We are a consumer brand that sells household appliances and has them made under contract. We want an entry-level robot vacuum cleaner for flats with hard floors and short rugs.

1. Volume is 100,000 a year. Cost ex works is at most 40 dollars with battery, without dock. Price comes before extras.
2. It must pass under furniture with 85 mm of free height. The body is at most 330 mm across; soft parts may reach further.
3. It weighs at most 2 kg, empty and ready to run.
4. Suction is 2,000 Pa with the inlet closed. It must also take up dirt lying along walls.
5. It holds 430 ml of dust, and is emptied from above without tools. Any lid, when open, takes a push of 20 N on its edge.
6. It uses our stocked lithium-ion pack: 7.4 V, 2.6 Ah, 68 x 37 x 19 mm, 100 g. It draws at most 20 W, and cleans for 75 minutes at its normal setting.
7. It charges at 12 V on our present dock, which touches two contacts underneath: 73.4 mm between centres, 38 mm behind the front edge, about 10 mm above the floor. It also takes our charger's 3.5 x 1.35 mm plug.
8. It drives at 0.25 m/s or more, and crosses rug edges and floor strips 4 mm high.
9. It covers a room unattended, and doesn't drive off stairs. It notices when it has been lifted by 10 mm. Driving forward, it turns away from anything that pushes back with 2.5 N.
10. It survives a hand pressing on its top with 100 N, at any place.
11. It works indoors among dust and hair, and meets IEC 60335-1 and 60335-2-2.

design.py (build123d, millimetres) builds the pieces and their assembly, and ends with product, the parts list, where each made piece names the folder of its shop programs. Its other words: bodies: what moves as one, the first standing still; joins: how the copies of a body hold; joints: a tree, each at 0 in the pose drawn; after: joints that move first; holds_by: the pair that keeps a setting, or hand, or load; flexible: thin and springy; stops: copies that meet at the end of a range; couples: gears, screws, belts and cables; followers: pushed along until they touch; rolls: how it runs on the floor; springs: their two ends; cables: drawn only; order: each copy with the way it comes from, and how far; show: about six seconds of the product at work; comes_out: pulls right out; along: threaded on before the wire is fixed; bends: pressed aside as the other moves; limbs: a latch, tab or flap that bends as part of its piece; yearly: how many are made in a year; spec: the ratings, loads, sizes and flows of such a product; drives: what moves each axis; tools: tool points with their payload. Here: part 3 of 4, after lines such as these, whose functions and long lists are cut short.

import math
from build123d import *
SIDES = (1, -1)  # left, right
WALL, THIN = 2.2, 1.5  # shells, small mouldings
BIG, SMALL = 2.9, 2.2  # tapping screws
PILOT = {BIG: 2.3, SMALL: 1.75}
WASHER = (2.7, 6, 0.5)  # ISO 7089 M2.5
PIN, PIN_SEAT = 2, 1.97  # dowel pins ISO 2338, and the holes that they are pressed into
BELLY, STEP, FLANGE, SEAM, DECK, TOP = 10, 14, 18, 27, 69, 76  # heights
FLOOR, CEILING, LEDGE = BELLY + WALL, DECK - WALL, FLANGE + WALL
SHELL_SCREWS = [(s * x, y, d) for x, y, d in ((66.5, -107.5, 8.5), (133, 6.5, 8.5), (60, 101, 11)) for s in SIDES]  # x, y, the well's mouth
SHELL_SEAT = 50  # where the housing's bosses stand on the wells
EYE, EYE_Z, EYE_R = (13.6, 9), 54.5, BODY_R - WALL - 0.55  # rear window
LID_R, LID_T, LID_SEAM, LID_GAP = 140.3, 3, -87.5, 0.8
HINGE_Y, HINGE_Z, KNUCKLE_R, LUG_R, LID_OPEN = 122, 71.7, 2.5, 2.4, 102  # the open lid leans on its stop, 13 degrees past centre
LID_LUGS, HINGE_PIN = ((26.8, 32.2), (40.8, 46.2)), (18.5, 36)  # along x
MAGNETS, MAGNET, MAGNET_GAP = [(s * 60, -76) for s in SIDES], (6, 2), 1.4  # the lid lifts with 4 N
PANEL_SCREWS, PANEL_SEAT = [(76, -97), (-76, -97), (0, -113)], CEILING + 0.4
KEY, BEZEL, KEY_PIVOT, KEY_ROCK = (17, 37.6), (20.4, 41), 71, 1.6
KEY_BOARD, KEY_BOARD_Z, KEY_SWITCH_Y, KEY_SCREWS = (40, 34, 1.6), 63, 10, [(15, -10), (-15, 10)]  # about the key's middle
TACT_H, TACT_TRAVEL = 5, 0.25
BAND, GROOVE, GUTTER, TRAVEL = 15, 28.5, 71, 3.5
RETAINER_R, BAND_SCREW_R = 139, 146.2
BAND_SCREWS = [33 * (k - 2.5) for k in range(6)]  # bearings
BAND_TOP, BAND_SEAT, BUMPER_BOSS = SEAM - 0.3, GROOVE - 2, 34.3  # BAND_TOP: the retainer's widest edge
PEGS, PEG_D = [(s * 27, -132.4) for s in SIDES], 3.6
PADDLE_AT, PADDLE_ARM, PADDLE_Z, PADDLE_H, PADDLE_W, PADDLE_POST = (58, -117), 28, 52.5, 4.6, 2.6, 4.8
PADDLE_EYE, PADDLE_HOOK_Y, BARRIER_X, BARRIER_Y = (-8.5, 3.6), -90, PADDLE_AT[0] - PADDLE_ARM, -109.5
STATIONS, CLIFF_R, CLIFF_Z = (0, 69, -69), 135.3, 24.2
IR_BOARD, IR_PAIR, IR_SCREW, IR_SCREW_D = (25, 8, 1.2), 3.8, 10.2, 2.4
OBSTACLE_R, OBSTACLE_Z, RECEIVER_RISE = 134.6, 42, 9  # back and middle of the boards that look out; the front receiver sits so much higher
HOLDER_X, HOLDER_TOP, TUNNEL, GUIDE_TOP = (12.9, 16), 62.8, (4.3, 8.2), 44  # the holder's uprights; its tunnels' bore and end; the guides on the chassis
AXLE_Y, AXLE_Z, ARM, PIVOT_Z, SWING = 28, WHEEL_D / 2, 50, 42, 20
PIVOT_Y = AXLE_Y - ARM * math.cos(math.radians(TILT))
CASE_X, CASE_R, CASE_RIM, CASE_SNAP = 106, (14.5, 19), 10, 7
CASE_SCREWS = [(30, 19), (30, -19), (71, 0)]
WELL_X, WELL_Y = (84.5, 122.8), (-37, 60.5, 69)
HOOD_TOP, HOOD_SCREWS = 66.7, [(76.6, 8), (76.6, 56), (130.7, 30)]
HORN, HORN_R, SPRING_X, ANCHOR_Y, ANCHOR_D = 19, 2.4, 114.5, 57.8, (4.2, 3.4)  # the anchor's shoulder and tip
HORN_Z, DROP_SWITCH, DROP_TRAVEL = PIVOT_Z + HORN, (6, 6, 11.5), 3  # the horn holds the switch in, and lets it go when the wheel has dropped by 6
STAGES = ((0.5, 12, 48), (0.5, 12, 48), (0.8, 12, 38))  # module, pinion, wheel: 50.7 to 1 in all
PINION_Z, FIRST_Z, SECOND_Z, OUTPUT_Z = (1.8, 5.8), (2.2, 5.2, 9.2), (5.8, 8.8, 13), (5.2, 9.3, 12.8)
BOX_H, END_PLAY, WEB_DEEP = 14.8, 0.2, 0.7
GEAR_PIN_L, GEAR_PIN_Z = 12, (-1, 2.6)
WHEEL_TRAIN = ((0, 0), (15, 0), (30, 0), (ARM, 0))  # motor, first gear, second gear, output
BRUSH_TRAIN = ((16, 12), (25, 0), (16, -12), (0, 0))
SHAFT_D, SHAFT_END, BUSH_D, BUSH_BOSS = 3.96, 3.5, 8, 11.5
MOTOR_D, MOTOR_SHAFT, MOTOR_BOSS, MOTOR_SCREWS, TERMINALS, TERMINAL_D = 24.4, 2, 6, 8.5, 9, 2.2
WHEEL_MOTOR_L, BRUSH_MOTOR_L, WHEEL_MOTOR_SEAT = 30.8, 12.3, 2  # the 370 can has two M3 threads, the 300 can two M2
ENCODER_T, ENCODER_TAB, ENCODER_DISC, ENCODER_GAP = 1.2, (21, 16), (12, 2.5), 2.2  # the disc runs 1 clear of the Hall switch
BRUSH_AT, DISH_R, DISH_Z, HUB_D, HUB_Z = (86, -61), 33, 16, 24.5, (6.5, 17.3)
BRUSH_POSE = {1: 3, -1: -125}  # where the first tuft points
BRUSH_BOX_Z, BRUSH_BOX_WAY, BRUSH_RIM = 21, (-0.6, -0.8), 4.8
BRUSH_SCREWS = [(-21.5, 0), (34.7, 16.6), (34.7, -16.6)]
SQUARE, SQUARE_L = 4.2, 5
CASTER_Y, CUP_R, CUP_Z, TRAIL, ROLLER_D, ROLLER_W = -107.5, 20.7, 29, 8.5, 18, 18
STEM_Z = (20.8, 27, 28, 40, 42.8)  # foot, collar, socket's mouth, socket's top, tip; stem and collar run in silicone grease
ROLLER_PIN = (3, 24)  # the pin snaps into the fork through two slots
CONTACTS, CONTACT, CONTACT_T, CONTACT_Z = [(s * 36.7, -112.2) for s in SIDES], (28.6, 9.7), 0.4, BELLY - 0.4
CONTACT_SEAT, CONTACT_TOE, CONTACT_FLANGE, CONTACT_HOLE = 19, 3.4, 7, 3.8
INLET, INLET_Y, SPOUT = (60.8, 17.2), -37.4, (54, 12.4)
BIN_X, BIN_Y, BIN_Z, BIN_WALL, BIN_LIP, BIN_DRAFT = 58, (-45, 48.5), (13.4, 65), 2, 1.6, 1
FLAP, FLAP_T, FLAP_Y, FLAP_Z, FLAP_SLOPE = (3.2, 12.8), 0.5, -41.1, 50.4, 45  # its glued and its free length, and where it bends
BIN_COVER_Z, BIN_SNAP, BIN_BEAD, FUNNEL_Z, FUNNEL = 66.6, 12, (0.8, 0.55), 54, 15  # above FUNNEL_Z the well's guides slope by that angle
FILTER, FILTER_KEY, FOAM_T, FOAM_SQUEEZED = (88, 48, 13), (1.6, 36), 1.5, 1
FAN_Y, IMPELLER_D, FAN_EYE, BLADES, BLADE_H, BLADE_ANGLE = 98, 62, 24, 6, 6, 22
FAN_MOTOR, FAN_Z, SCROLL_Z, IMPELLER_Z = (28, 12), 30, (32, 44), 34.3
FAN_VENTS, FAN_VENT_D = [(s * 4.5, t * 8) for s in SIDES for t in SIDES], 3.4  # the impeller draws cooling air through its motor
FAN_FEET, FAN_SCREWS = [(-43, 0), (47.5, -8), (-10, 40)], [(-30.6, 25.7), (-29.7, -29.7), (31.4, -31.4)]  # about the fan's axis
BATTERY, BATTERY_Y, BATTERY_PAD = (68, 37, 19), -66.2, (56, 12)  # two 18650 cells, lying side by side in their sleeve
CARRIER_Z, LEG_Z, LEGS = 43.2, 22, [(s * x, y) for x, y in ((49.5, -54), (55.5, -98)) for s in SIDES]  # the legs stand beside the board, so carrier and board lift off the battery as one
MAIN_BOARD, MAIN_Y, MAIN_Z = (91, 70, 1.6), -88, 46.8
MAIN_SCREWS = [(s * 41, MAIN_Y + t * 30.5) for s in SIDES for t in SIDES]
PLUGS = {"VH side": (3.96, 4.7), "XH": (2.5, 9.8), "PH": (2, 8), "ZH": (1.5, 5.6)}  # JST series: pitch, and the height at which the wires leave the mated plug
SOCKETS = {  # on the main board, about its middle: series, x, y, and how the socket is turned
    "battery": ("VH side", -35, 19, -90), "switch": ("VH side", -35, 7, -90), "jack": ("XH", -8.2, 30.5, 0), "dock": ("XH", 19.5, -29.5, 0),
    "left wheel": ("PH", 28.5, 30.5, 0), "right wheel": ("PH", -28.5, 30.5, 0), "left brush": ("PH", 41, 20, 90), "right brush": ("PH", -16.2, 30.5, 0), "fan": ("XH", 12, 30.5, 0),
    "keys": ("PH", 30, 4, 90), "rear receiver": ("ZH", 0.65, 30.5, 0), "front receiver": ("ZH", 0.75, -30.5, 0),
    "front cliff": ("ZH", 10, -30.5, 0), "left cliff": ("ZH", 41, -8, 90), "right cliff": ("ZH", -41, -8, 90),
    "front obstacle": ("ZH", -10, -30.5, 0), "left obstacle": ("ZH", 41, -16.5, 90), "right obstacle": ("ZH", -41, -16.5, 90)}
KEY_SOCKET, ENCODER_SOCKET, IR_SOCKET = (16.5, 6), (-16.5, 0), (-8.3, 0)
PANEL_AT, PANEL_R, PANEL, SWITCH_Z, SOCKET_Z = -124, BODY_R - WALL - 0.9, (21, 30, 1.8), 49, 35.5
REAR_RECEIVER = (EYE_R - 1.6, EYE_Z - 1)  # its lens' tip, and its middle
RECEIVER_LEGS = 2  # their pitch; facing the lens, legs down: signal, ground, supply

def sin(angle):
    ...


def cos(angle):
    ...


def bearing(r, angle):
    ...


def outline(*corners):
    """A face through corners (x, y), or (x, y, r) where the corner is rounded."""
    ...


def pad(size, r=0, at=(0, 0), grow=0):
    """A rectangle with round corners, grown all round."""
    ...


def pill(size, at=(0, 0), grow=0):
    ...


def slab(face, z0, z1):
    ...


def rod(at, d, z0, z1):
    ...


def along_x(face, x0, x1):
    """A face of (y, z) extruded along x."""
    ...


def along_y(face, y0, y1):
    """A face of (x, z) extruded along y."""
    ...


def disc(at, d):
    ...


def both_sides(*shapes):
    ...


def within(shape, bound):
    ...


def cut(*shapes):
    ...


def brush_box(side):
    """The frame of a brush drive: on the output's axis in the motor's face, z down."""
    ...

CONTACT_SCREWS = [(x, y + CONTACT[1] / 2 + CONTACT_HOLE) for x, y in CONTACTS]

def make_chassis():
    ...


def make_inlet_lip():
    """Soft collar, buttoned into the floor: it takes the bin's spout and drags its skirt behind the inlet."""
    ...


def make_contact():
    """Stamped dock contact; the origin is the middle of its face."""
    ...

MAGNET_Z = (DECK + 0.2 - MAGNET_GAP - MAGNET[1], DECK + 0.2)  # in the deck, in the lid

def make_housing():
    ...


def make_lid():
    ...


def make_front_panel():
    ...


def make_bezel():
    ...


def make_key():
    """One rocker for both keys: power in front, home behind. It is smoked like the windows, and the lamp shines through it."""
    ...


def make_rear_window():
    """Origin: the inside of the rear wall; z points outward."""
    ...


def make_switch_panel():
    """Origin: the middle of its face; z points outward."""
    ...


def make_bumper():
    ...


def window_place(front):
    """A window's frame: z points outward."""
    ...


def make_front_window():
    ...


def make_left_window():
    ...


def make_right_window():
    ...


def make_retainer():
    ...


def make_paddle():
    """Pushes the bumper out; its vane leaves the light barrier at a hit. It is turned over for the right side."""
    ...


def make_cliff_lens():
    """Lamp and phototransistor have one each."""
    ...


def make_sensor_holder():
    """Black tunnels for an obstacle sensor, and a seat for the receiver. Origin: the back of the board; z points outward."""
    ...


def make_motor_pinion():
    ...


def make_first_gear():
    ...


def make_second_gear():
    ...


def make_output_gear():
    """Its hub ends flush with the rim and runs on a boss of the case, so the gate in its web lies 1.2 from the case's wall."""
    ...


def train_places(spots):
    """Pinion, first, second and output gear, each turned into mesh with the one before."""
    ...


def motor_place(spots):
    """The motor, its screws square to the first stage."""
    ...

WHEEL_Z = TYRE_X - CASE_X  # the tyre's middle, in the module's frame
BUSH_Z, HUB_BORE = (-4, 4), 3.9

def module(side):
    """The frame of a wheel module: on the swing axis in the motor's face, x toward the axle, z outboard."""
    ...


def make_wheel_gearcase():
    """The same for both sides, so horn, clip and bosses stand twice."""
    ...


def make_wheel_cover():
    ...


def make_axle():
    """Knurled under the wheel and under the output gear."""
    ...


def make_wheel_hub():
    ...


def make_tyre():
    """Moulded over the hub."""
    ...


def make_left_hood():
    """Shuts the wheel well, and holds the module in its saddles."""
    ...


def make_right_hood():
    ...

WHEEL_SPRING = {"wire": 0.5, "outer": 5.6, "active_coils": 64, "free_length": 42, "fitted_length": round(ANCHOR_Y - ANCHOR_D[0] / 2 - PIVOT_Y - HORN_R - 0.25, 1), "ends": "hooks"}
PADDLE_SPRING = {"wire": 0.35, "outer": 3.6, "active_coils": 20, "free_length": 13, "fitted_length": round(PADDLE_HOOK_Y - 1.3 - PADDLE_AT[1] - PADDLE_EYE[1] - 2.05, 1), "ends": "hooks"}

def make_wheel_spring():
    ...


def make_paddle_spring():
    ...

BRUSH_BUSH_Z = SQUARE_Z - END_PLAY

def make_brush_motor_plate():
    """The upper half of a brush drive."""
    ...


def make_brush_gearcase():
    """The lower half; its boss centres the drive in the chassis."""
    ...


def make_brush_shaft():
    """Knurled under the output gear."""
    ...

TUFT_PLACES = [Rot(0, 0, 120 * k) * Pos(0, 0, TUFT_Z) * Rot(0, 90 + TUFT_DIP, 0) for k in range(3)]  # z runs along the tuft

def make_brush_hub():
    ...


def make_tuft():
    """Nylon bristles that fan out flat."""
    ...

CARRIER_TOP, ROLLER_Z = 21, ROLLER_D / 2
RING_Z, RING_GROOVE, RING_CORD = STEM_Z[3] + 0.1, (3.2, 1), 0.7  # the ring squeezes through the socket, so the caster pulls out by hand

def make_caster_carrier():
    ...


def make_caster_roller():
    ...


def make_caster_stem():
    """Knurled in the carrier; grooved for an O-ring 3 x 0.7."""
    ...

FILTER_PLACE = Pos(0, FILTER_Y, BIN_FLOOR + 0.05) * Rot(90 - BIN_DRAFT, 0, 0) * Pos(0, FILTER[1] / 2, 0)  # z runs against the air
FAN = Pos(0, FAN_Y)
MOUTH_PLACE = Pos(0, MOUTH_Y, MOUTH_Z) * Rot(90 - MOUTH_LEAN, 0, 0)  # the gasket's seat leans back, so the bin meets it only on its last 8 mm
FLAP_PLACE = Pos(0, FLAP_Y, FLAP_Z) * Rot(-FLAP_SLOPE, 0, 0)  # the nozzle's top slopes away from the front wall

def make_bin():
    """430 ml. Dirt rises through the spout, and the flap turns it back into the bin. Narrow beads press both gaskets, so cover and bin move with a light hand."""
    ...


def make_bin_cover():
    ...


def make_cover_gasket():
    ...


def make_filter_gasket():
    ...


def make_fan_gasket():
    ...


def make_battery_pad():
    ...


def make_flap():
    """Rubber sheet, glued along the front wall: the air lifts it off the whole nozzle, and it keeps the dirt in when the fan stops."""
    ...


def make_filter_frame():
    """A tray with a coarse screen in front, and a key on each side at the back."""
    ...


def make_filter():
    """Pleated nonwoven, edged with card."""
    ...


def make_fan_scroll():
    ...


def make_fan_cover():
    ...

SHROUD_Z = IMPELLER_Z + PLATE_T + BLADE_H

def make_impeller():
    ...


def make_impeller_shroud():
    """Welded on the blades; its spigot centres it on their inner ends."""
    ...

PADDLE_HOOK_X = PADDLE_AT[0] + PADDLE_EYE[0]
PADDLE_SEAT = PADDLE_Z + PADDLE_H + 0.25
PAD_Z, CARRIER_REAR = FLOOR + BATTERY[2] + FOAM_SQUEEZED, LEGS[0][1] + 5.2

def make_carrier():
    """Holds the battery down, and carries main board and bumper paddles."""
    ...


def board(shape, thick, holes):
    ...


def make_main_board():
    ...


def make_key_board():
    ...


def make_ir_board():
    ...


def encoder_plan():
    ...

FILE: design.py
def make_encoder_board():
    return board(encoder_plan(), ENCODER_T, [((0, 0), MOTOR_BOSS + 0.6), *(((0, s * TERMINALS), TERMINAL_D) for s in SIDES)])


# ---------------------------------------------------------------- bought parts

MOTOR_TAPPED = {2: 3, 3: 3.6}  # how far a screw may enter


def motor_can(d, length, thread=2, vents=()):
    """Its face lies on z = 0, with two threads along x. A closed can has solder terminals."""
    with BuildPart() as motor:
        add(rod((0, 0), d, 2.5 - length, 0))
        fillet(motor.edges().group_by(Axis.Z)[-1], 0.9)
        add([rod((0, 0), d - 1, -length, 2.5 - length), rod((0, 0), MOTOR_BOSS, -length - 1.2, 1.2)])
        if vents:
            cut(*(rod(at, FAN_VENT_D, z, z + 2) for at in vents for z in (-length, -2)))
        else:
            add([slab(pad((0.4, 2), at=(s * TERMINALS, 0)), -length - 2.5, -length) for s in SIDES])
        cut(rod((0, 0), MOTOR_SHAFT + 0.04, -length - 2, 2), *(rod((s * MOTOR_SCREWS, 0), thread, -MOTOR_TAPPED[thread], 0) for s in SIDES))
    return motor.part


def dowel(length, d=PIN, start=0):
    with BuildPart() as pin:
        add(rod((0, 0), d, start, start + length))
        chamfer(pin.edges().filter_by(GeomType.CIRCLE), 0.2)
    return pin.part


def ring(bore, d, z0, z1):
    with BuildPart() as sleeve:
        add(rod((0, 0), d, z0, z1))
        cut(rod((0, 0), bore, z0, z1))
        chamfer(sleeve.edges().filter_by(GeomType.CIRCLE), 0.2)
    return sleeve.part


def screw(d, length):
    """Pan head with a cross recess: a tapping screw, or ISO 7045 M2 or M3."""
    head, high = {BIG: (5.5, 2.4), SMALL: (4.2, 1.8), 2: (4, 1.6), 3: (5.6, 2.4)}[d]
    tip = [(0.1 * d, -length), (d / 2, 0.8 * d - length)] if d in PILOT else [(0.38 * d, -length), (d / 2, 0.12 * d - length)]
    with BuildPart() as part:
        with BuildSketch(Plane.XZ):
            add(outline((0, -length), *tip, (d / 2, 0), (head / 2, 0), (head / 2, 0.5 * high), (0.43 * head, 0.82 * high), (0.3 * head, high), (0, high)))
        revolve()
        cut(*(slab(pad(size), 0.45 * high, high) for size in ((0.5 * head, 0.12 * head), (0.12 * head, 0.5 * head))))
    return part.part


def make_washer():
    return board(disc((0, 0), WASHER[1]), WASHER[2], [((0, 0), WASHER[0])])


def make_o_ring():
    with BuildPart() as cord:
        Torus((RING_GROOVE[0] + RING_CORD) / 2, RING_CORD / 2)
    return cord.part


def make_battery():
    with BuildPart() as pack:
        add(along_x(pill(BATTERY[1:], (0, BATTERY[2] / 2)), -BATTERY[0] / 2, BATTERY[0] / 2))
    return pack.part


def make_light_barrier():
    with BuildPart() as fork:
        add(slab(pad((13, 6)), 0, 10.6))
        cut(slab(pad((5, 7)), 2.8, 11))
    return fork.part


def make_ir_receiver():
    """It looks along z, with its lens' tip on z = 0."""
    with BuildPart() as receiver:
        add([slab(pad((5, 6.9)), -4.2, -1.4), rod((0, 0.8), 4, -1.4, 0)])
        add([slab(pad((0.5, 4), at=(k * RECEIVER_LEGS, -5.4)), -3.2, -2.8) for k in (-1, 0, 1)])
    return receiver.part


def make_tact_switch():
    with BuildPart() as body:
        add([slab(pad((6, 6)), 0, 3.5), *(slab(pad((9, 0.7), at=(0, s * 2.25)), 0, 0.3) for s in SIDES)])
        cut(rod((0, 0), 3.7, 2.2, 4))
    return body.part


def make_drop_switch():
    """It snaps into the hood from the front; its plunger points along z."""
    wide, _, long = DROP_SWITCH
    with BuildPart() as body:
        add([slab(pad(DROP_SWITCH, grow=1.25), -1, 0), slab(pad(DROP_SWITCH), 0, long), *both_sides(slab(pad((0.4, 1.6), at=(1.5, 0)), -4, -1))])
        add(both_sides(along_y(outline((wide / 2 - 0.05, 1.6), (wide / 2 + 0.6, 2.2), (wide / 2 - 0.05, 6)), -1.5, 1.5)))  # snap wedges
        cut(rod((0, 0), 2.3, 3.5, long))
    return body.part


def make_rocker_housing():
    with BuildPart() as housing:
        add([slab(pad((15, 10.5), 1), 0, 1.5), slab(pad((13.2, 8.2)), -10.5, 0)])
        add(both_sides(along_y(outline((6.55, -1.5), (7.3, -2.3), (6.55, -6.8)), -1.9, 1.9)))  # snap wedges
        add([slab(pad((0.8, 2.8), at=(x, 0)), -16.5, -10.5) for x in (0, 5)])
        cut(slab(pad((11.2, 6.8)), -4, 2), along_y(disc((0, 0.75), 1.3), -3.85, 3.85))
    return housing.part


def make_rocker():
    """Drawn switched on."""
    with BuildPart() as rocker:
        with Locations(Location((0, 0, 0.75), (0, 11, 0))):
            add(along_y(disc((0, 0), 10.9) & outline((0, 1.05), (5.5, 2.1), (5.5, -2), (-5.5, -2), (-5.5, 2.1)), -3.25, 3.25))
            add(along_y(disc((0, 0), 1.2), -3.8, 3.8))
    return rocker.part


def make_socket():
    with BuildPart() as socket:
        add([within(rod((0, 0), 8, -12, 0), slab(pad((9, 7.3)), -12, 0)), rod((0, 0), 10.2, 0, 1.5)])
        cut(rod((0, 0), 3.9, -7.5, 2))
        add([rod((0, 0), 1.3, -8, 0.5), *(slab(pad((1.6, 0.3), at=(0, y)), -17, -12) for y in (-2.6, 0, 2.6))])
    return socket.part


def make_socket_nut():
    with BuildPart() as nut:
        with BuildSketch(Plane.XY.offset(-PANEL[2])):
            RegularPolygon(5, 6, major_radius=False)
            Circle(4.02, mode=Mode.SUBTRACT)
        extrude(amount=-2)
    return nut.part


# ---------------------------------------------------------------- places


def outward(angle, r, z):
    """A frame on the side of the body: z points outward, y up."""
    return Rot(0, 0, angle) * Pos(0, -r, z) * Rot(90, 0, 0)


FLIP = Rot(180, 0, 0)
DRIVES = [(module(s), WHEEL_TRAIN) for s in SIDES] + [(brush_box(s), BRUSH_TRAIN) for s in SIDES]
BRUSHES = [Location((s * BRUSH_AT[0], BRUSH_AT[1], 0), BRUSH_POSE[s]) for s in SIDES]
CASTER, KEYS = Pos(0, CASTER_Y), Pos(0, LID_SEAM)
ROLLER = CASTER * Pos(0, -TRAIL, ROLLER_Z) * Rot(0, 90, 0)
MAIN_TOP, PADDLE_MID = MAIN_Z + MAIN_BOARD[2], PADDLE_Z + PADDLE_H / 2
CLIFF_BOARDS = [Rot(0, 0, a) * Pos(0, -CLIFF_R, CLIFF_Z + IR_BOARD[2]) * Rot(0, 180, 0) for a in STATIONS]
HOLDERS = [outward(a, OBSTACLE_R, OBSTACLE_Z) for a in STATIONS]
RECEIVERS = [HOLDERS[0] * Pos(0, RECEIVER_RISE, TUNNEL[1]) * Rot(0, 0, 180), outward(180, *REAR_RECEIVER)]  # front, rear
OBSTACLE_BOARDS = [place * Rot(0, 0, 180 * (a < 0)) for a, place in zip(STATIONS, HOLDERS)]  # sockets away from the wheel hoods
TACTS = [KEYS * Pos(0, -s * KEY_SWITCH_Y, KEY_BOARD_Z) for s in SIDES]
WHEEL_SPRING_Y, PADDLE_SPRING_Y = PIVOT_Y + HORN_R + 0.1, PADDLE_AT[1] + PADDLE_EYE[1] + 2.05
DROP_Y = WELL_Y[0] - THIN + 0.14
DROPS, PLUNGER_TIP = [Pos(s * SPRING_X, DROP_Y, HORN_Z) * Rot(-90, 0, 0) for s in SIDES], PIVOT_Y - HORN_R - 0.11 - DROP_Y
ENCODER_Z = -WHEEL_MOTOR_L
DISC_Z = ENCODER_Z - ENCODER_T - ENCODER_GAP - ENCODER_DISC[1]
EYE_PLACE, SWITCH_PLACE, JACK_PLACE = outward(180, EYE_R, EYE_Z), outward(PANEL_AT, PANEL_R, SWITCH_Z), outward(PANEL_AT, PANEL_R, SOCKET_Z)


if __name__ == "__main__":
    long_screw, short_screw, big_screw, motor_screw = screw(SMALL, 9.5), screw(SMALL, 6.5), screw(BIG, 9.5), screw(2, 4)
    trains = [[frame * place for place in train_places(spots)] for frame, spots in DRIVES]
    motors = [frame * motor_place(spots) for frame, spots in DRIVES]
    magnet, rearward = dowel(MAGNET[1], MAGNET[0]), Rot(-90, 0, 0)
    assembly = Compound(children=[
        Location() * make_chassis(),  # Chassis-1
        Location() * make_inlet_lip(),  # Inlet lip-1
        *[Pos(*at, CONTACT_Z) * make_contact() for at in CONTACTS],  # Dock contact
        *[Pos(*at, CONTACT_SEAT + CONTACT_T) * short_screw for at in CONTACT_SCREWS],  # Contact screw
        *[Rot(0, 0, a) * Pos(s * IR_PAIR, -CLIFF_R) * make_cliff_lens() for a in STATIONS for s in SIDES],  # Cliff lens
        *[place * make_ir_board() for place in CLIFF_BOARDS + OBSTACLE_BOARDS],  # Sensor board
        *[place * Pos(IR_SCREW, 0) * FLIP * short_screw for place in CLIFF_BOARDS + OBSTACLE_BOARDS],  # Sensor screw
        *[place * make_sensor_holder() for place in HOLDERS],  # Sensor holder
        RECEIVERS[0] * make_ir_receiver(),  # Front receiver-1
        # Gear trains: 1 and 2 drive the wheels, 3 and 4 the brushes
        *[train[0] * make_motor_pinion() for train in trains],  # Motor pinion
        *[train[1] * make_first_gear() for train in trains],  # First gear
        *[train[2] * make_second_gear() for train in trains],  # Second gear
        *[train[3] * make_output_gear() for train in trains],  # Output gear
        *[frame * Pos(*spots[1 + k], GEAR_PIN_Z[k]) * dowel(GEAR_PIN_L) for frame, spots in DRIVES for k in range(2)],  # Gear pin
        *[place * Pos(s * MOTOR_SCREWS, 0, THIN) * motor_screw for place in motors[2:] + [FAN * Pos(0, 0, FAN_Z)] for s in SIDES],  # Motor screw
        # Wheel modules
        *[module(s) * make_wheel_gearcase() for s in SIDES],  # Wheel gearcase
        *[module(s) * make_wheel_cover() for s in SIDES],  # Wheel gearcase cover
        *[module(s) * Pos(*at, CASE_RIM + WALL) * long_screw for s in SIDES for at in CASE_SCREWS],  # Gearcase screw
        *[place * motor_can(MOTOR_D, WHEEL_MOTOR_L, 3) for place in motors[:2]],  # Wheel motor
        *[place * Pos(s * MOTOR_SCREWS, 0, WHEEL_MOTOR_SEAT) * screw(3, 5) for place in motors[:2] for s in SIDES],  # Wheel motor screw
        *[place * dowel(PINION_Z[1] - DISC_Z, MOTOR_SHAFT, DISC_Z) for place in motors[:2]],  # Wheel motor shaft
        *[module(s) * Pos(0, 0, ENCODER_Z) * FLIP * make_encoder_board() for s in SIDES],  # Encoder board
        *[module(s) * Pos(0, 0, DISC_Z) * ring(MOTOR_SHAFT - 0.04, ENCODER_DISC[0], 0, ENCODER_DISC[1]) for s in SIDES],  # Encoder magnet
        *[module(s) * Pos(ARM, 0, BUSH_Z[0]) * ring(4, BUSH_D, 0, BUSH_Z[1] - BUSH_Z[0]) for s in SIDES],  # Axle bush
        *[module(s) * Pos(ARM, 0) * make_axle() for s in SIDES],  # Axle
        *[module(s) * Pos(ARM, 0) * make_wheel_hub() for s in SIDES],  # Wheel hub
        *[module(s) * Pos(ARM, 0, WHEEL_Z) * make_tyre() for s in SIDES],  # Tyre
        *[Pos(s * SPRING_X, WHEEL_SPRING_Y, HORN_Z) * rearward * make_wheel_spring() for s in SIDES],  # Suspension spring
        Location() * make_left_hood(),  # Left wheel hood-1
        Location() * make_right_hood(),  # Right wheel hood-1
        *[Pos(s * x, y, PIVOT_Z + WALL) * big_screw for s in SIDES for x, y in HOOD_SCREWS],  # Hood screw
        *[place * make_drop_switch() for place in DROPS],  # Wheel drop switch
        *[place * dowel(10, 2.2, PLUNGER_TIP - 10) for place in DROPS],  # Wheel drop switch plunger
        # Side brushes
        *[brush_box(s) * make_brush_motor_plate() for s in SIDES],  # Brush motor plate
        *[brush_box(s) * make_brush_gearcase() for s in SIDES],  # Brush gearcase
        *[brush_box(s) * Pos(*at, BRUSH_RIM - WALL) * FLIP * long_screw for s in SIDES for at in BRUSH_SCREWS],  # Brush drive screw
        *[place * motor_can(MOTOR_D, BRUSH_MOTOR_L) for place in motors[2:]],  # Brush motor
        *[place * dowel(PINION_Z[1] + BRUSH_MOTOR_L, MOTOR_SHAFT, -BRUSH_MOTOR_L) for place in motors[2:]],  # Brush motor shaft
        *[brush_box(s) * Pos(0, 0, BRUSH_BUSH_Z - 4) * ring(4, BUSH_D, 0, 4) for s in SIDES],  # Brush bush
        *[place * Pos(0, 0, BRUSH_BOX_Z + BOX_H) * FLIP * make_brush_shaft() for place in BRUSHES],  # Brush shaft
        *[place * make_brush_hub() for place in BRUSHES],  # Brush hub
        *[place * way * make_tuft() for place in BRUSHES for way in TUFT_PLACES],  # Bristle tuft
        *[place * Pos(0, 0, HUB_Z[1] - SQUARE_L - WALL) * FLIP * screw(2, 6) for place in BRUSHES],  # Brush screw
        # Caster
        CASTER * make_caster_carrier(),  # Caster fork-1
        ROLLER * make_caster_roller(),  # Caster roller-1
        ROLLER * Pos(0, 0, -ROLLER_PIN[1] / 2) * dowel(*ROLLER_PIN[::-1]),  # Caster pin-1
        CASTER * make_caster_stem(),  # Caster stem-1
        CASTER * Pos(0, 0, RING_Z + RING_GROOVE[1] / 2) * make_o_ring(),  # Caster clip-1
        # Fan
        FAN * make_fan_scroll(),  # Fan scroll-1
        FAN * Pos(0, 0, FAN_Z) * motor_can(*FAN_MOTOR, vents=FAN_VENTS),  # Fan motor-1
        FAN * Pos(0, 0, FAN_Z) * dowel(SHROUD_Z - 1 - FAN_Z + FAN_MOTOR[1], MOTOR_SHAFT, -FAN_MOTOR[1]),  # Fan motor shaft-1
        FAN * make_impeller(),  # Impeller-1
        FAN * make_impeller_shroud(),  # Impeller shroud-1
        FAN * make_fan_cover(),  # Fan cover-1
        *[FAN * Pos(*at, SCROLL_Z[1] + THIN) * short_screw for at in FAN_SCREWS],  # Fan cover screw
        *[FAN * Pos(*at, SCROLL_Z[0] + WALL) * big_screw for at in FAN_FEET],  # Fan screw
        MOUTH_PLACE * make_fan_gasket(),  # Fan gasket-1
        # Dust bin
        Location() * make_bin(),  # Dust bin-1
        Location() * make_bin_cover(),  # Bin cover-1
        Pos(0, 0, BIN_COVER_Z - FOAM_T) * make_cover_gasket(),  # Bin gasket-1
        FLAP_PLACE * make_flap(),  # Dust flap-1
        FILTER_PLACE * make_filter_frame(),  # Filter frame-1
        FILTER_PLACE * make_filter(),  # Filter-1
        FILTER_PLACE * Pos(0, 0, -FOAM_T) * make_filter_gasket(),  # Filter gasket-1
        # Battery and main board
        Pos(0, BATTERY_Y, FLOOR) * make_battery(),  # Battery-1
        Location() * make_carrier(),  # Board carrier-1
        Pos(0, BATTERY_Y, PAD_Z - FOAM_T) * make_battery_pad(),  # Battery pad-1
        *[Pos(*at, LEG_Z + WALL) * big_screw for at in LEGS],  # Carrier screw
        Pos(0, MAIN_Y, MAIN_Z) * make_main_board(),  # Main board-1
        *[Pos(*at, MAIN_TOP) * short_screw for at in MAIN_SCREWS],  # Board screw
        *[Pos(s * BARRIER_X, BARRIER_Y, MAIN_TOP) * make_light_barrier() for s in SIDES],  # Light barrier
        *[Pos(s * PADDLE_AT[0], PADDLE_AT[1], PADDLE_MID) * Rot(0, 90 - s * 90, 0) * make_paddle() for s in SIDES],  # Bumper paddle
        *[Pos(s * PADDLE_AT[0], PADDLE_AT[1], PADDLE_SEAT) * make_washer() for s in SIDES],  # Paddle washer
        *[Pos(s * PADDLE_AT[0], PADDLE_AT[1], PADDLE_SEAT + WASHER[2]) * short_screw for s in SIDES],  # Paddle screw
        *[Pos(s * PADDLE_HOOK_X, PADDLE_SPRING_Y, PADDLE_MID) * rearward * make_paddle_spring() for s in SIDES],  # Paddle spring
        # Upper housing
        Location() * make_housing(),  # Upper housing-1
        *[Pos(x, y, SHELL_SEAT - WALL) * FLIP * big_screw for x, y, _ in SHELL_SCREWS],  # Housing screw
        Location() * make_front_panel(),  # Front panel-1
        *[Pos(*at, PANEL_SEAT) * FLIP * short_screw for at in PANEL_SCREWS],  # Panel screw
        Location() * make_lid(),  # Lid-1
        *[Pos(s * HINGE_PIN[0], HINGE_Y, HINGE_Z) * Rot(0, s * 90, 0) * dowel(HINGE_PIN[1]) for s in SIDES],  # Hinge pin
        *[Pos(*at, z) * magnet for z in MAGNET_Z for at in MAGNETS],  # Lid magnet
        KEYS * make_bezel(),  # Key bezel-1
        KEYS * make_key(),  # Key-1
        KEYS * Pos(0, 0, KEY_BOARD_Z - KEY_BOARD[2]) * make_key_board(),  # Key board-1
        *[KEYS * Pos(*at, KEY_BOARD_Z - KEY_BOARD[2]) * FLIP * long_screw for at in KEY_SCREWS],  # Key board screw
        *[place * make_tact_switch() for place in TACTS],  # Key switch
        *[place * dowel(2.55, 3.5, TACT_H - 2.55) for place in TACTS],  # Key switch button
        EYE_PLACE * make_rear_window(),  # Rear window-1
        RECEIVERS[1] * make_ir_receiver(),  # Rear receiver-1
        outward(PANEL_AT, PANEL_R, SEAM + PANEL[1] / 2) * make_switch_panel(),  # Switch panel-1
        SWITCH_PLACE * make_rocker_housing(),  # Main switch-1
        SWITCH_PLACE * make_rocker(),  # Main switch rocker-1
        JACK_PLACE * make_socket(),  # Charging socket-1
        JACK_PLACE * make_socket_nut(),  # Socket nut-1
        # Bumper
        Location() * make_bumper(),  # Bumper-1
        window_place(True) * make_front_window(),  # Front window-1
        window_place(False) * make_left_window(),  # Left window-1
        Rot(0, 0, 180) * window_place(False) * make_right_window(),  # Right window-1
        Location() * make_retainer(),  # Bumper retainer-1
        *[Pos(*bearing(BAND_SCREW_R, a), BAND_SEAT) * FLIP * short_screw for a in BAND_SCREWS],  # Retainer screw
    ])


# ---------------------------------------------------------------- product

UP, DOWN, AHEAD, BEHIND, LEFT = [0, 0, 1], [0, 0, -1], [0, -1, 0], [0, 1, 0], [1, 0, 0]
HANDS = [(1, 1, "left"), (2, -1, "right")]  # copy, side, name
TRAIN_NAMES = [f"{hand} {kind}" for kind in ("wheel", "brush") for *_, hand in HANDS]
GEARS = ("Motor pinion", "First gear", "Second gear", "Output gear")
GLOSS, TOP_GREY, MATT, INNER, SMOKED = "#1b1b1c plastic", "#3d3d3e plastic", "#2b2b2c plastic", "black plastic", "#262628 plastic"


def copies(name, count, group=1):
    """The names of a piece's copies; of the group'th lot of them, if there are several."""
    return [f"{name}-{count * (group - 1) + k + 1}" for k in range(count)]


def point(place, *at):
    return [round(v, 3) for v in (place * Pos(*at)).position]


def radial(angle):
    return [*(round(v, 4) for v in bearing(1, angle)), 0]


def against(way):
    return [-v for v in way]


def made(folder, material, finish, **more):
    return {"folder": folder, "material": material, "finish": finish, **more}


def motor(name, rating, grams, d=2, pitch=0.4):
    threads = [{"male": False, "d": d, "pitch": pitch, "from": [s * MOTOR_SCREWS, 0, 0], "to": [s * MOTOR_SCREWS, 0, -MOTOR_TAPPED[d]]} for s in SIDES]
    return {name: {"bought": rating, "material": "steel", "finish": "zinc steel", "grams": grams[0], "threads": threads},
            f"{name} shaft": {"bought": rating, "material": "steel", "finish": "steel", "grams": grams[1]}}


def hinge(name, on, at, axis, **more):
    return {"name": name, "type": "hinge", "on": on, "moves": name, "at": list(at), "axis": list(axis), **more}


def put(names, way=None, travel=30, **more):
    return {"put": [names] if isinstance(names, str) else names, **({"from": way, "travel": travel} if way else {}), **more}


def group(name, *steps):
    return {"group": name, "steps": list(steps)}


def train_joints(n, on, axis):
    name, (frame, spots) = TRAIN_NAMES[n - 1], DRIVES[n - 1]
    return [hinge(f"{name}{part}", on, point(frame, *spot, 7), axis) for part, spot in zip((" rotor", " first gear", " second gear", ""), spots)]


def train_couples(n):
    joints = [f"{TRAIN_NAMES[n - 1]}{part}" for part in (" rotor", " first gear", " second gear", "")]
    return [{"follows": joints[k], "drive": joints[k + 1], "ratio": -large / small, "between": [f"{GEARS[k]}-{n}", f"{GEARS[k + 1]}-{n}"]} for k, (_, small, large) in enumerate(STAGES)][::-1]


def train_steps(n, motor_copies, screws, way):
    """Motor, pins and the first three gears go into the half that carries them."""
    return [put(copies("Gear pin", 2, n), way), put(motor_copies, against(way), 50), put(screws, way), *(put(f"{gear}-{n}", way) for gear in GEARS[:3])]


def wheel_steps(n, side, hand):
    out, inward = [side, 0, 0], [-side, 0, 0]
    wheel = group(f"{hand} wheel", put(f"Wheel hub-{n}"), put(f"Tyre-{n}", out), put(f"Axle-{n}", inward, 45))
    return [group(f"{hand} wheel module", put(f"Wheel gearcase-{n}"), put(f"Axle bush-{n}", inward), *train_steps(n, [f"Wheel motor-{n}", f"Wheel motor shaft-{n}"], copies("Wheel motor screw", 2, n), out),
                  put(f"Encoder board-{n}", inward), put(f"Encoder magnet-{n}", inward), wheel, put(f"@{hand} wheel", inward, 70), put(f"Output gear-{n}", out),
                  put(f"Wheel gearcase cover-{n}", out), put(copies("Gearcase screw", 3, n), out)),
            put(f"@{hand} wheel module", UP, 80), put(f"Suspension spring-{n}", UP), put(f"{hand.title()} wheel hood-1", UP), put(copies("Hood screw", 3, n), UP, 40),
            put([f"Wheel drop switch-{n}", f"Wheel drop switch plunger-{n}"], AHEAD, 18)]


def brush_steps(n, hand):
    output = group(f"{hand} brush output", put(f"Brush gearcase-{n}"), put(f"Brush bush-{n}", DOWN), put(f"Brush shaft-{n}", DOWN), put(f"Output gear-{n + 2}", UP))
    return [group(f"{hand} brush drive", put(f"Brush motor plate-{n}"), *train_steps(n + 2, [f"Brush motor-{n}", f"Brush motor shaft-{n}"], copies("Motor screw", 2, n), DOWN), output, put(f"@{hand} brush output", DOWN)),
            put(f"@{hand} brush drive", UP, 70), put(copies("Brush drive screw", 3, n), UP, 50)]


def sensor_steps(n, angle):
    out = radial(angle)
    return [group(f"sensor {n}", put(f"Sensor holder-{n}"), put(f"Sensor board-{n + 3}", against(out)), put(f"Sensor screw-{n + 3}", against(out)), *[put("Front receiver-1", out)] * (n == 1)), put(f"@sensor {n}", UP, 50)]


def tuft_steps(n, hand):
    ways = [[round(v, 4) for v in Plane(BRUSHES[n - 1] * place).z_dir] for place in TUFT_PLACES]
    return [group(f"{hand} brush", put(f"Brush hub-{n}"), *(put(tuft, way, 20) for tuft, way in zip(copies("Bristle tuft", 3, n), ways))), put(f"@{hand} brush", DOWN), put(f"Brush screw-{n}", DOWN)]


RUN_Z = 64.7  # the harnesses run at this height under the deck
DOCK_RUN_Z = STEM_Z[3] - 1.5  # the dock's leads pass over the ribs of the caster's socket
THREE_CORES = ("red", "black", "white")
BRUSH_MOTORS = [frame * motor_place(spots) for frame, spots in DRIVES[2:]]


def wire(socket, pin, d, colour, *corners, last="frame", run=RUN_Z):
    """From the mouth of a plug on the main board, so many pins from its middle: round the corners with bends of 3 d, and to its terminal on the body last."""
    series, x, y, turn = SOCKETS[socket]
    pitch, high = PLUGS[series]
    x, y = x + pin * pitch * cos(turn), MAIN_Y + y + pin * pitch * sin(turn)
    start = [(x - 7, y, MAIN_TOP + high), (x - 21, y, MAIN_TOP + high)] if "side" in series else [(x, y, MAIN_TOP + high), (x, y, run)]
    points = [Vector(*at) for at in (*start, *corners)]
    ways = [(b - a).normalized() for a, b in zip(points, points[1:])]
    through = [(points[0], ways[0])]
    for corner, before, after in zip(points[1:], ways, ways[1:]):
        reach = 3.1 * d * math.tan(math.radians(before.get_angle(after)) / 2)
        through += [(corner - before * reach, before), (corner + after * reach, after)]
    through = [["frame", [round(v, 1) for v in at], [round(v, 3) for v in way]] for at, way in through + [(points[-1], ways[-1])]]
    through[-1][0] = last
    return {"d": d, "finish": f"{colour} plastic", "through": through}


def harness(socket, d, colours, *corners, first=None, **more):
    """The cores of one plug, side by side; first: the pin of the first core, if they are not all."""
    cores = [(k - (len(colours) - 1) / 2, k + (1 - len(colours)) / 2 if first is None else first + k, colour) for k, colour in enumerate(colours)]
    return [wire(socket, pin, d, colour, *(Vector(*at) + Vector(1, 1, 1) * 0.6 * k * d for at in corners), **more) for k, pin, colour in cores]


def from_above(place, *at):
    x, y, z = point(place, *at)
    return (x, y, RUN_Z - 1.5), (x, y, z)


def battery_wire(pin, d, colour):
    x, y, z = -BATTERY[0] / 2, BATTERY_Y - 4 + 2.5 * -pin, FLOOR + BATTERY[2] / 2 + 2
    return wire("battery", pin, d, colour, (-56, y, 42.5), (x - 10, y, 42.5 - 6), (x - 10, y, z), (x, y, z))


def power_wires(k, colour):
    """Pin 1 (k = -1) or pin 2 (k = 1) of each pair."""
    o = 0.9 * k
    return [wire("switch", k / 2, 1.7, "red", (-62 + o, -76, RUN_Z - 2.5), (-69.5 + o, -60, RUN_Z - 1.5), (-69.5 + o, 77 + o, 62), (-102, 77 + o, 62), *from_above(SWITCH_PLACE, 2.5 - 2.5 * k, 1.4, -15)),
            wire("jack", k / 2, 1.2, colour, (-18, -53 + o, RUN_Z), (-73.5 + o, -53 + o, RUN_Z), (-73.5 + o, 81 + o, 58), (-92, 81 + o, SOCKET_Z - 1.3 * (k + 1)), point(JACK_PLACE, 0, -1.3 * (k + 1), -16.5)),
            wire("dock", k / 2, 1.2, colour, (21.5 + k, -127, RUN_Z), (21.5 + k, -127, DOCK_RUN_Z), (k * 28, CONTACT_SCREWS[0][1], DOCK_RUN_Z), (k * 28, CONTACT_SCREWS[0][1], CONTACT_SEAT + CONTACT_T)),
            wire("left brush", k / 2, 1.2, colour, *from_above(BRUSH_MOTORS[0], k * TERMINALS, 0, -BRUSH_MOTOR_L - 2.5)),
            wire("right brush", k / 2, 1.2, colour, (-26, -61 + o, RUN_Z), (-60, -61 + o, RUN_Z), *from_above(BRUSH_MOTORS[1], k * TERMINALS, 0, -BRUSH_MOTOR_L - 2.5))]


def wheel_wires(n, side, hand):
    """Five cores to the encoder board, and two to the drop switch."""
    board = [point(module(side), x, 0, ENCODER_Z - ENCODER_T - 1.8) for x in (-31, -ENCODER_TAB[0] + 1)]
    return [*harness(f"{hand} wheel", 0.9, ("yellow", "blue", "red", "white", "black"), (side * 72, -57, RUN_Z - 1.5), *board, first=-3, last=f"{hand} suspension"),
            *(wire(f"{hand} wheel", pin, 0.9, colour, (side * 60, -55.5 + k, RUN_Z), (side * 95, -52 + k, HORN_Z - 1), point(DROPS[n - 1], 1.5 * k * -side, 0, -12 + k), point(DROPS[n - 1], 1.5 * k * -side, 0, -3))
              for k, pin, colour in ((1, 2, "green"), (-1, 3, "black")))]

def sensor_wires(n, name, *corners):
    """To the cliff sensor and the obstacle sensor of one station."""
    cliff, obstacle = (place * Pos(*IR_SOCKET, -4) for place in (CLIFF_BOARDS[n], OBSTACLE_BOARDS[n]))
    if corners:
        return [*harness(f"{name} cliff", 0.8, THREE_CORES, *corners[:2], point(Rot(0, 0, STATIONS[n]), 0, -122, 39), point(cliff, 0, 0, -4), point(cliff)),
                *harness(f"{name} obstacle", 0.8, THREE_CORES, *corners[2:], point(obstacle, 0, 0, -10), point(obstacle))]
    return [*harness(f"{name} cliff", 0.8, THREE_CORES, (10, -126, RUN_Z), (10, -126, 35), point(cliff, 0, 0, -4), point(cliff)),
            *harness(f"{name} obstacle", 0.8, THREE_CORES, (-10, -125.5, RUN_Z), point(obstacle, 0, 0, -5), point(obstacle))]


def receiver_wires(k, colour):
    """To one leg of each receiver: signal (k = -1), ground (0) or supply (1). The front one stands legs up, so its cores cross."""
    (front, rear), leg, o = RECEIVERS, k * RECEIVER_LEGS, 0.9 * k
    aft = [Vector(*at) + Vector(1, 1, 1) * 0.5 * k for at in ((17, -55.5, RUN_Z + 0.9), (73.5, -55.5, RUN_Z + 0.9), (73.5, 74, 58))]
    return [wire("front receiver", k - 0.5, 0.8, colour, point(front, leg, -6.5 - o, -9), point(front, leg, -6.5, -3.2), run=57.5 + o),
            wire("rear receiver", k - 0.5, 0.8, colour, *aft, (14, 141 + o, 47 + o), point(rear, leg, -11, -1.3 + 1.2 * k), point(rear, leg, -6.5, -2.6))]


DROP = "plunger switch 6 x 6, snap-in, 1-pole, 0.3 N, closes 1 into its travel of 4"
ROCKER, TACT, SOCKET = "rocker switch 15 x 10.5, cut-out 13.5 x 8.5, 1-pole, 6 A", "tactile switch 6 x 6 x 5, surface mount, 1.6 N", "charging jack for plugs 3.5 x 1.35, M8 neck, 12 V 1 A"

product = {
    "name": "Robot vacuum cleaner",
    "yearly": 100000,
    "pieces": {
        "Chassis": made("chassis", "ABS", MATT),
        "Upper housing": made("housing", "ABS", GLOSS),
        "Lid": made("lid", "ABS", TOP_GREY),
        "Front panel": made("front_panel", "ABS", TOP_GREY),
        "Key bezel": made("bezel", "ABS", GLOSS),
        "Key": made("key", "PC", SMOKED),
        "Bumper": made("bumper", "ABS", GLOSS),
        "Bumper retainer": made("retainer", "ABS", GLOSS),
        "Front window": made("front_window", "PC", SMOKED),
        "Left window": made("left_window", "PC", SMOKED),
        "Right window": made("right_window", "PC", SMOKED),
        "Rear window": made("rear_window", "PC", SMOKED),
        "Cliff lens": made("cliff_lens", "PC", "clear"),
        "Sensor holder": made("sensor_holder", "ABS", INNER),
        "Switch panel": made("switch_panel", "ABS", INNER),
        "Bumper paddle": made("paddle", "acetal (POM)", INNER),
        "Paddle spring": made("paddle_spring", "spring steel", "steel"),
        "Board carrier": made("carrier", "ABS V0", INNER),
        "Inlet lip": made("inlet_lip", "TPE", "#303031 rubber"),
        "Dock contact": made("contact", "brass C260", "nickel"),
        "Motor pinion": made("motor_pinion", "acetal (POM)", "white plastic"),
        "First gear": made("first_gear", "PA6", "#e8e0c8 plastic"),
        "Second gear": made("second_gear", "acetal (POM)", "white plastic"),
        "Output gear": made("output_gear", "PA6", "#e8e0c8 plastic"),
        "Wheel gearcase": made("wheel_gearcase", "ABS", GLOSS),
        "Wheel gearcase cover": made("wheel_cover", "acetal (POM)", GLOSS),
        "Axle": made("axle", "cold-heading steel C10C", "zinc steel"),
        "Wheel hub": made("wheel_hub", "ABS", INNER),
        "Tyre": made("tyre", "TPE", "#3a3a3b rubber"),
        "Suspension spring": made("wheel_spring", "spring steel", "steel"),
        "Left wheel hood": made("left_hood", "ABS", INNER),
        "Right wheel hood": made("right_hood", "ABS", INNER),
        "Brush motor plate": made("brush_motor_plate", "acetal (POM)", INNER),
        "Brush gearcase": made("brush_gearcase", "ABS", INNER),
        "Brush shaft": made("brush_shaft", "cold-heading steel C10C", "zinc steel"),
        "Brush hub": made("brush_hub", "PP", MATT),
        "Caster fork": made("caster_carrier", "acetal (POM)", GLOSS),
        "Caster roller": made("caster_roller", "PA6", MATT),
        "Caster stem": made("caster_stem", "cold-heading steel C10C", "zinc steel"),
        "Fan scroll": made("fan_scroll", "ABS", INNER),
        "Fan cover": made("fan_cover", "ABS", INNER),
        "Impeller": made("impeller", "acetal (POM)", "white plastic"),
        "Impeller shroud": made("impeller_shroud", "acetal (POM)", "white plastic"),
        "Fan gasket": made("fan_gasket", "foam", "dark grey foam"),
        "Dust bin": made("bin", "ABS", "clear"),
        "Bin cover": made("bin_cover", "ABS", "clear"),
        "Bin gasket": made("cover_gasket", "foam", "dark grey foam"),
        "Dust flap": made("flap", "rubber EPDM", "black rubber"),
        "Filter frame": made("filter_frame", "ABS", "grey plastic"),
        "Filter gasket": made("filter_gasket", "foam", "dark grey foam"),
        "Battery pad": made("battery_pad", "foam", "dark grey foam"),
        "Main board": made("main_board", "FR4", "green"),
        "Key board": made("key_board", "FR4", "green"),
        "Sensor board": made("ir_board", "FR4", "green"),
        "Encoder board": made("encoder_board", "FR4", "green"),
        **motor("Wheel motor", "DC motor 370, 7.4 V 2 W, 4800 rpm, stall 0.9 A, with knurled shaft and rear shaft", (50, 1), 3, 0.5),
        **motor("Brush motor", "DC motor 300, 7.4 V 0.7 W, 7500 rpm, stall 0.4 A, with knurled shaft", (22, 0.4)),
        **motor("Fan motor", "brushless fan motor 28 x 12 with built-in driver that holds it to 12 W, speed input and tacho, 7.4 V 12 W, 18000 rpm with the inlet closed, vented, with knurled shaft", (35, 0.6)),
        "Battery": {"bought": "lithium-ion battery pack, 2 x 18650, 7.4 V 2.6 Ah, with protection and thermistor", "finish": "blue plastic", "grams": 100},
        "Encoder magnet": {"bought": "encoder magnet disc 12 x 2.5, bore 2, 6 poles, plastic-bonded ferrite", "material": "ferrite", "finish": "dark grey plastic", "grams": 1},
        "Axle bush": {"bought": "sintered bronze bush 4 x 8 x 8", "material": "sintered bronze", "finish": "bronze"},
        "Brush bush": {"bought": "sintered bronze bush 4 x 8 x 4", "material": "sintered bronze", "finish": "bronze"},
        "Bristle tuft": {"bought": "tuft of nylon bristles, 4.3 x 68", "material": "PA6", "finish": "white plastic", "flexible": True},
        "Filter": {"bought": "pleated HEPA filter 85 x 45 x 8", "material": "card", "finish": "white paper", "grams": 4},
        "Light barrier": {"bought": "slotted light barrier ITR9608, gap 5", "finish": INNER, "grams": 0.6},
        **{f"{end} receiver": {"bought": "infrared receiver 38 kHz, 3.3 V", "finish": INNER, "grams": 0.4} for end in ("Front", "Rear")},
        "Wheel drop switch": {"bought": DROP, "finish": INNER, "grams": 0.6},
        "Wheel drop switch plunger": {"bought": DROP, "finish": "white plastic", "grams": 0.05},
        "Key switch": {"bought": TACT, "finish": "steel", "grams": 0.2},
        "Key switch button": {"bought": TACT, "finish": INNER, "grams": 0.05},
        "Main switch": {"bought": ROCKER, "finish": INNER, "grams": 1.6},
        "Main switch rocker": {"bought": ROCKER, "finish": INNER, "grams": 0.4},
        "Charging socket": {"bought": SOCKET, "finish": INNER, "grams": 2, "threads": [{"male": True, "d": 8, "pitch": 0.75, "from": [0, 0, 0], "to": [0, 0, -8]}]},
        "Socket nut": {"bought": "panel nut M8 x 0.75, 10 across flats", "material": "brass", "finish": "nickel", "threads": [{"male": False, "d": 8, "pitch": 0.75, "from": [0, 0, -PANEL[2]], "to": [0, 0, -PANEL[2] - 2]}]},
        "Lid magnet": {"bought": "MAGNET 6x2"},
        "Gear pin": {"bought": "ISO2338 2x12"},
        "Hinge pin": {"bought": "grooved pin 2 x 36, grooves in the middle", "material": "steel", "finish": "steel"},
        "Caster pin": {"bought": "ISO2338 3x24"},
        "Caster clip": {"bought": "O-ring 3 x 0.7, NBR 70", "material": "rubber NBR", "finish": "black rubber"},
        "Paddle washer": {"bought": "ISO7089 M2.5"},
        "Wheel motor screw": {"bought": "ISO7045 M3x5 with nylon patch"},
        "Motor screw": {"bought": "ISO7045 M2x4 with nylon patch"},
        "Brush screw": {"bought": "ISO7045 M2x6 with nylon patch", "finish": "blackened steel"},
        **{f"{name} screw": {"bought": "TAPPING 2.2x6.5", "finish": "blackened steel"} for name in ("Contact", "Sensor", "Fan cover", "Board", "Paddle", "Panel", "Retainer")},
        **{f"{name} screw": {"bought": "TAPPING 2.2x9.5", "finish": "blackened steel"} for name in ("Gearcase", "Brush drive", "Key board")},
        **{f"{name} screw": {"bought": "TAPPING 2.9x9.5", "finish": "blackened steel"} for name in ("Hood", "Fan", "Carrier", "Housing")},
    },
    "bodies": {
        "frame": ["Chassis-1"],
        **{f"{hand} suspension": [f"{name}-{n}" for name in ("Wheel gearcase", "Wheel gearcase cover", "Wheel motor", "Encoder board", "Axle bush")]
           + copies("Gear pin", 2, n) + copies("Wheel motor screw", 2, n) + copies("Gearcase screw", 3, n) for n, _, hand in HANDS},
        **{f"{hand} wheel": [f"{name}-{n}" for name in ("Axle", "Wheel hub", "Tyre", "Output gear")] for n, _, hand in HANDS},
        **{f"{hand} wheel rotor": [f"{name}-{n}" for name in ("Wheel motor shaft", "Motor pinion", "Encoder magnet")] for n, _, hand in HANDS},
        **{f"{hand} brush": [f"Brush shaft-{n}", f"Brush hub-{n}", f"Brush screw-{n}", f"Output gear-{n + 2}", *copies("Bristle tuft", 3, n)] for n, _, hand in HANDS},
        **{f"{hand} brush rotor": [f"Brush motor shaft-{n}", f"Motor pinion-{n + 2}"] for n, _, hand in HANDS},
        **{f"{name} {gear.lower()}": [f"{gear}-{n}"] for n, name in enumerate(TRAIN_NAMES, 1) for gear in GEARS[1:3]},
        "caster": ["Caster fork-1", "Caster stem-1", "Caster pin-1", "Caster clip-1"],
        "caster roller": ["Caster roller-1"],
        "fan": ["Fan motor shaft-1", "Impeller-1", "Impeller shroud-1"],
        "bumper": ["Bumper-1", "Bumper retainer-1", "Front window-1", "Left window-1", "Right window-1", *copies("Retainer screw", 6)],
        **{f"{hand} paddle": [f"Bumper paddle-{n}"] for n, _, hand in HANDS},
        "lid": ["Lid-1", *copies("Hinge pin", 2), *copies("Lid magnet", 2, 2)],
        "bin": ["Dust bin-1", "Bin cover-1", "Bin gasket-1", "Dust flap-1", "Filter frame-1", "Filter-1", "Filter gasket-1"],
        **{f"{hand} drop switch": [f"Wheel drop switch plunger-{n}"] for n, _, hand in HANDS},
        "key": ["Key-1"],
        "power button": ["Key switch button-1"],
        "home button": ["Key switch button-2"],
        "main switch": ["Main switch rocker-1"],
    },
    "joins": [
        ["Inlet lip-1", "Chassis-1", "snap"], ["Battery pad-1", "Board carrier-1", "glue"],
        *[[pin, case, "press"] for n, case in enumerate(copies("Wheel gearcase", 2) + copies("Brush motor plate", 2), 1) for pin in copies("Gear pin", 2, n)],
        *[[f"{a}-{n}", f"{b}-{n}", how] for n, *_ in HANDS for a, b, how in (
            ("Axle bush", "Wheel gearcase", "press"), ("Wheel gearcase cover", "Wheel gearcase", "snap"), ("Motor pinion", "Wheel motor shaft", "press"), ("Encoder magnet", "Wheel motor shaft", "press"),
            ("Encoder board", "Wheel motor", "solder"), ("Wheel hub", "Axle", "press"), ("Output gear", "Axle", "press"), ("Tyre", "Wheel hub", "overmould"), ("Brush bush", "Brush gearcase", "press"))],
        *[[f"{gear}-{n + 2}", f"{shaft}-{n}", "press"] for n, *_ in HANDS for gear, shaft in (("Motor pinion", "Brush motor shaft"), ("Output gear", "Brush shaft"))],
        *[[tuft, f"Brush hub-{n}", "overmould"] for n, *_ in HANDS for tuft in copies("Bristle tuft", 3, n)],
        ["Caster stem-1", "Caster fork-1", "press"], ["Caster pin-1", "Caster fork-1", "snap"], ["Caster clip-1", "Caster stem-1", "snap"],
        ["Impeller shroud-1", "Impeller-1", "weld"],  # ultrasonic; the ridges on the blades that melt are not drawn
        ["Impeller-1", "Fan motor shaft-1", "press"], ["Fan gasket-1", "Fan cover-1", "glue"],
        ["Bin cover-1", "Dust bin-1", "snap"], ["Bin gasket-1", "Bin cover-1", "glue"], ["Dust flap-1", "Dust bin-1", "glue"], ["Filter-1", "Filter frame-1", "glue"], ["Filter gasket-1", "Filter frame-1", "glue"],
        *[[barrier, "Main board-1", "solder"] for barrier in copies("Light barrier", 2)],
        *[[switch, "Key board-1", "solder"] for switch in copies("Key switch", 2)],
        *[[pin, "Lid-1", "press"] for pin in copies("Hinge pin", 2)],
        *[[magnet, seat, "glue"] for n, seat in enumerate(("Upper housing-1", "Lid-1"), 1) for magnet in copies("Lid magnet", 2, n)],
        *[[f"Wheel drop switch-{n}", f"{hand.title()} wheel hood-1", "snap"] for n, _, hand in HANDS],
        *[[f"{name} window-1", "Bumper-1", "glue"] for name in ("Front", "Left", "Right")],
        ["Rear window-1", "Upper housing-1", "glue"], ["Rear receiver-1", "Chassis-1", "glue"], ["Front receiver-1", "Sensor holder-1", "glue"], ["Main switch-1", "Switch panel-1", "snap"],
    ],
    "joints": [
        *[hinge(f"{hand} suspension", "frame", (side * CASE_X, PIVOT_Y, PIVOT_Z), against(LEFT), range=[0, SWING], lifted=True) for _, side, hand in HANDS],
        *[joint for n, _, hand in HANDS for joint in train_joints(n, f"{hand} suspension", LEFT)],
        *[joint for n, side, _ in HANDS for joint in train_joints(n + 2, "frame", [0, 0, -side])],
        *[{"name": f"{hand} drop switch", "type": "slide", "on": "frame", "moves": f"{hand} drop switch", "at": point(DROPS[n - 1], 0, 0, PLUNGER_TIP), "axis": BEHIND, "range": [0, DROP_TRAVEL]} for n, _, hand in HANDS],
        hinge("caster", "frame", (0, CASTER_Y, STEM_Z[2]), UP),
        hinge("caster roller", "caster", point(ROLLER), LEFT),
        hinge("fan", "frame", (0, FAN_Y, FAN_Z), UP),
        {"name": "bumper", "type": "slide", "on": "frame", "moves": "bumper", "at": [0, PEGS[0][1], FLANGE], "axis": BEHIND, "range": [0, TRAVEL]},  # a hit from the side also turns it about the far peg
        *[hinge(f"{hand} paddle", "frame", (side * PADDLE_AT[0], PADDLE_AT[1], PADDLE_MID), [0, 0, side], range=[0, 7]) for _, side, hand in HANDS],
        hinge("lid", "frame", (0, HINGE_Y, HINGE_Z), against(LEFT), range=[0, LID_OPEN], holds_by="hand"),  # magnets hold it shut, and its weight holds it open
        {"name": "bin", "type": "slide", "on": "frame", "moves": "bin", "at": [0, 0, BIN_Z[0]], "axis": UP, "range": [0, 70], "comes_out": True, "holds_by": "hand", "after": {"lid": LID_OPEN}},
        hinge("key", "frame", (0, LID_SEAM, KEY_PIVOT), LEFT, range=[-KEY_ROCK, KEY_ROCK], holds_by="hand"),  # with the play of its trunnions it rocks 3 degrees, and the springs of its two switches bring it back
        *[{"name": name, "type": "slide", "on": "frame", "moves": name, "at": point(place, 0, 0, TACT_H), "axis": DOWN, "range": [0, TACT_TRAVEL]} for name, place in zip(("power button", "home button"), TACTS)],
        hinge("main switch", "frame", point(SWITCH_PLACE, 0, 0, 0.75), UP, range=[-22, 0], holds_by=["Main switch rocker-1", "Main switch-1"]),
    ],
    "stops": [
        *[{"joint": f"{hand} suspension", "at": at, "between": [f"Wheel gearcase-{n}", stop]} for n, _, hand in HANDS for at, stop in ((0, f"{hand.title()} wheel hood-1"), (SWING, "Chassis-1"))],
        *[{"joint": "bumper", "at": at, "between": ["Bumper retainer-1", "Chassis-1"]} for at in (0, TRAVEL)],
        *[{"joint": "lid", "at": at, "between": ["Lid-1", "Upper housing-1"]} for at in (0, LID_OPEN)],
    ],
    "couples": [couple for n in range(1, 5) for couple in train_couples(n)],
    "followers": [
        *[{"joint": f"{hand} drop switch", "between": [f"Wheel drop switch plunger-{n}", f"Wheel gearcase-{n}"], "toward": 1} for n, _, hand in HANDS],
        *[{"joint": f"{hand} paddle", "between": [f"Bumper paddle-{n}", "Bumper-1"], "toward": -1} for n, _, hand in HANDS],
        *[{"joint": name, "between": [f"Key switch button-{n}", "Key-1"], "toward": -1} for n, name in enumerate(("power button", "home button"), 1)],
    ],
    "springs": [
        *[{"copy": f"Suspension spring-{n}", "from": [f"{hand} suspension", [side * SPRING_X, WHEEL_SPRING_Y, HORN_Z]], "to": ["frame", [side * SPRING_X, WHEEL_SPRING_Y + WHEEL_SPRING["fitted_length"], HORN_Z]]} for n, side, hand in HANDS],
        *[{"copy": f"Paddle spring-{n}", "from": [f"{hand} paddle", [side * PADDLE_HOOK_X, PADDLE_SPRING_Y, PADDLE_MID]], "to": ["frame", [side * PADDLE_HOOK_X, PADDLE_SPRING_Y + PADDLE_SPRING["fitted_length"], PADDLE_MID]]} for n, side, hand in HANDS],
    ],
    "limbs": [{"name": "flap", "of": "Dust flap-1", "box": [[-SPOUT[0], 0, -1], [SPOUT[0], FLAP[1] + 1, 2]], "at": point(FLAP_PLACE, 0, 0, FLAP_T / 2), "axis": LEFT, "range": [0, 60]}],
    "bends": [["Fan gasket-1", "Dust bin-1"]],
    "rolls": {"along": AHEAD, "wheels": [["left wheel", "Tyre-1"], ["right wheel", "Tyre-2"], ["caster roller", "Caster roller-1"]]},
    "drives": [
        *[{"joint": f"{hand} wheel", "by": [f"Wheel motor-{n}", f"Wheel motor shaft-{n}"], "rated": 0.06, "peak": 0.25, "speed": 510} for n, _, hand in HANDS],
        *[{"joint": f"{hand} brush", "by": [f"Brush motor-{n}", f"Brush motor shaft-{n}"], "rated": 0.02, "peak": 0.08, "speed": 840} for n, _, hand in HANDS],
        {"joint": "fan", "by": ["Fan motor-1", "Fan motor shaft-1"], "rated": 0.0045, "peak": 0.01, "speed": 108000},
    ],
    "tools": [{"on": "Dust bin-1", "at": [0, 0, BIN_Z[0]], "payload_kg": 0.1}],
    # Rails: battery 7.4 V, 2.7 A at full suction, and 4.4 A if stalled wheels and brushes went unchecked (U1 watches the total over a shunt, and holds it to 20 W), through 10 A plugs, the 5 A fuse and the main switch to the motor rail; 3.3 V, 0.15 A from the regulator U3,
    # and from it the sensors' rail, which Q5 cuts in sleep (1 mA is left); 12 V, 0.6 A from dock or jack to the charger U4. The controller U1 sees both inputs, and keeps the drives off on the lead.
    # Wheel motors (0.9 A stalled): bridge U2, 1 A peak each, which shorts them to brake. Their encoders and drop switches go to U1 by the same 7-way harness.
    # Brush motors (0.4 A stalled): Q2, over a shunt that U1 watches, and a resettable fuse each. Both have the same lead, red on pin 1; the right socket's poles are swapped, so both sweep inward.
    # Fan (1.6 A, with its own driver): Q1, with speed and tacho wires to U1. At its usual speed it takes 7 W and the robot 13 W, which gives the hours on a charge; 20 W is the most.
    # Cliff and obstacle sensors, keys and both receivers: U1, by three wires each. Each kind has a plug of its own: sensors ZH 3-way, receivers ZH 4-way, keys PH 3-way. The light barriers stand on the main board.
    # There is no stop button: the main switch cuts all drives.
    # All harnesses lie in the open chassis. Only the keys' lead goes to the upper housing, with a loop that lets a hand in to plug it. Wires leave straight through their plugs, which are not drawn, and bend only beyond them
    "cables": [
        battery_wire(-1, 1.7, "red"), battery_wire(0, 1.7, "white"), battery_wire(1, 1.7, "black"),  # white: the thermistor
        *power_wires(-1, "red"), *power_wires(1, "black"),
        *harness("fan", 1.1, ("red", "black", "blue", "yellow"), (26, -53, RUN_Z - 0.5), (69.5, -53, RUN_Z - 0.5), (69.5, 66, 60), (62, 71, 24), (*point(FAN * Rot(0, 0, -24), FAN_MOTOR[0] / 2 - 0.5, 0)[:2], 24)),
        *[core for n, side, hand in HANDS for core in wheel_wires(n, side, hand)],
        *sensor_wires(0, "front"),
        *[core for n, side, hand in HANDS for core in sensor_wires(n, hand, (side * 58, -95, RUN_Z), (side * 100, -60, 55), (side * 56, -102, RUN_Z), (side * 95, -86, 57))],
        *harness("keys", 0.8, THREE_CORES, (-14, -83, 57.5), (-14, -92, 57.5), (26, -92, 57.5), point(KEYS, 26, KEY_SOCKET[1], RUN_Z), point(KEYS, KEY_SOCKET[0] + 3, KEY_SOCKET[1], RUN_Z), run=59.2),
        *[core for k, colour in zip((-1, 0, 1), THREE_CORES) for core in receiver_wires(k, colour)],
    ],
    "order": [
        put("Chassis-1"),
        put("Inlet lip-1", UP, 60), put(copies("Dock contact", 2), UP, 60), put(copies("Contact screw", 2), UP, 60),
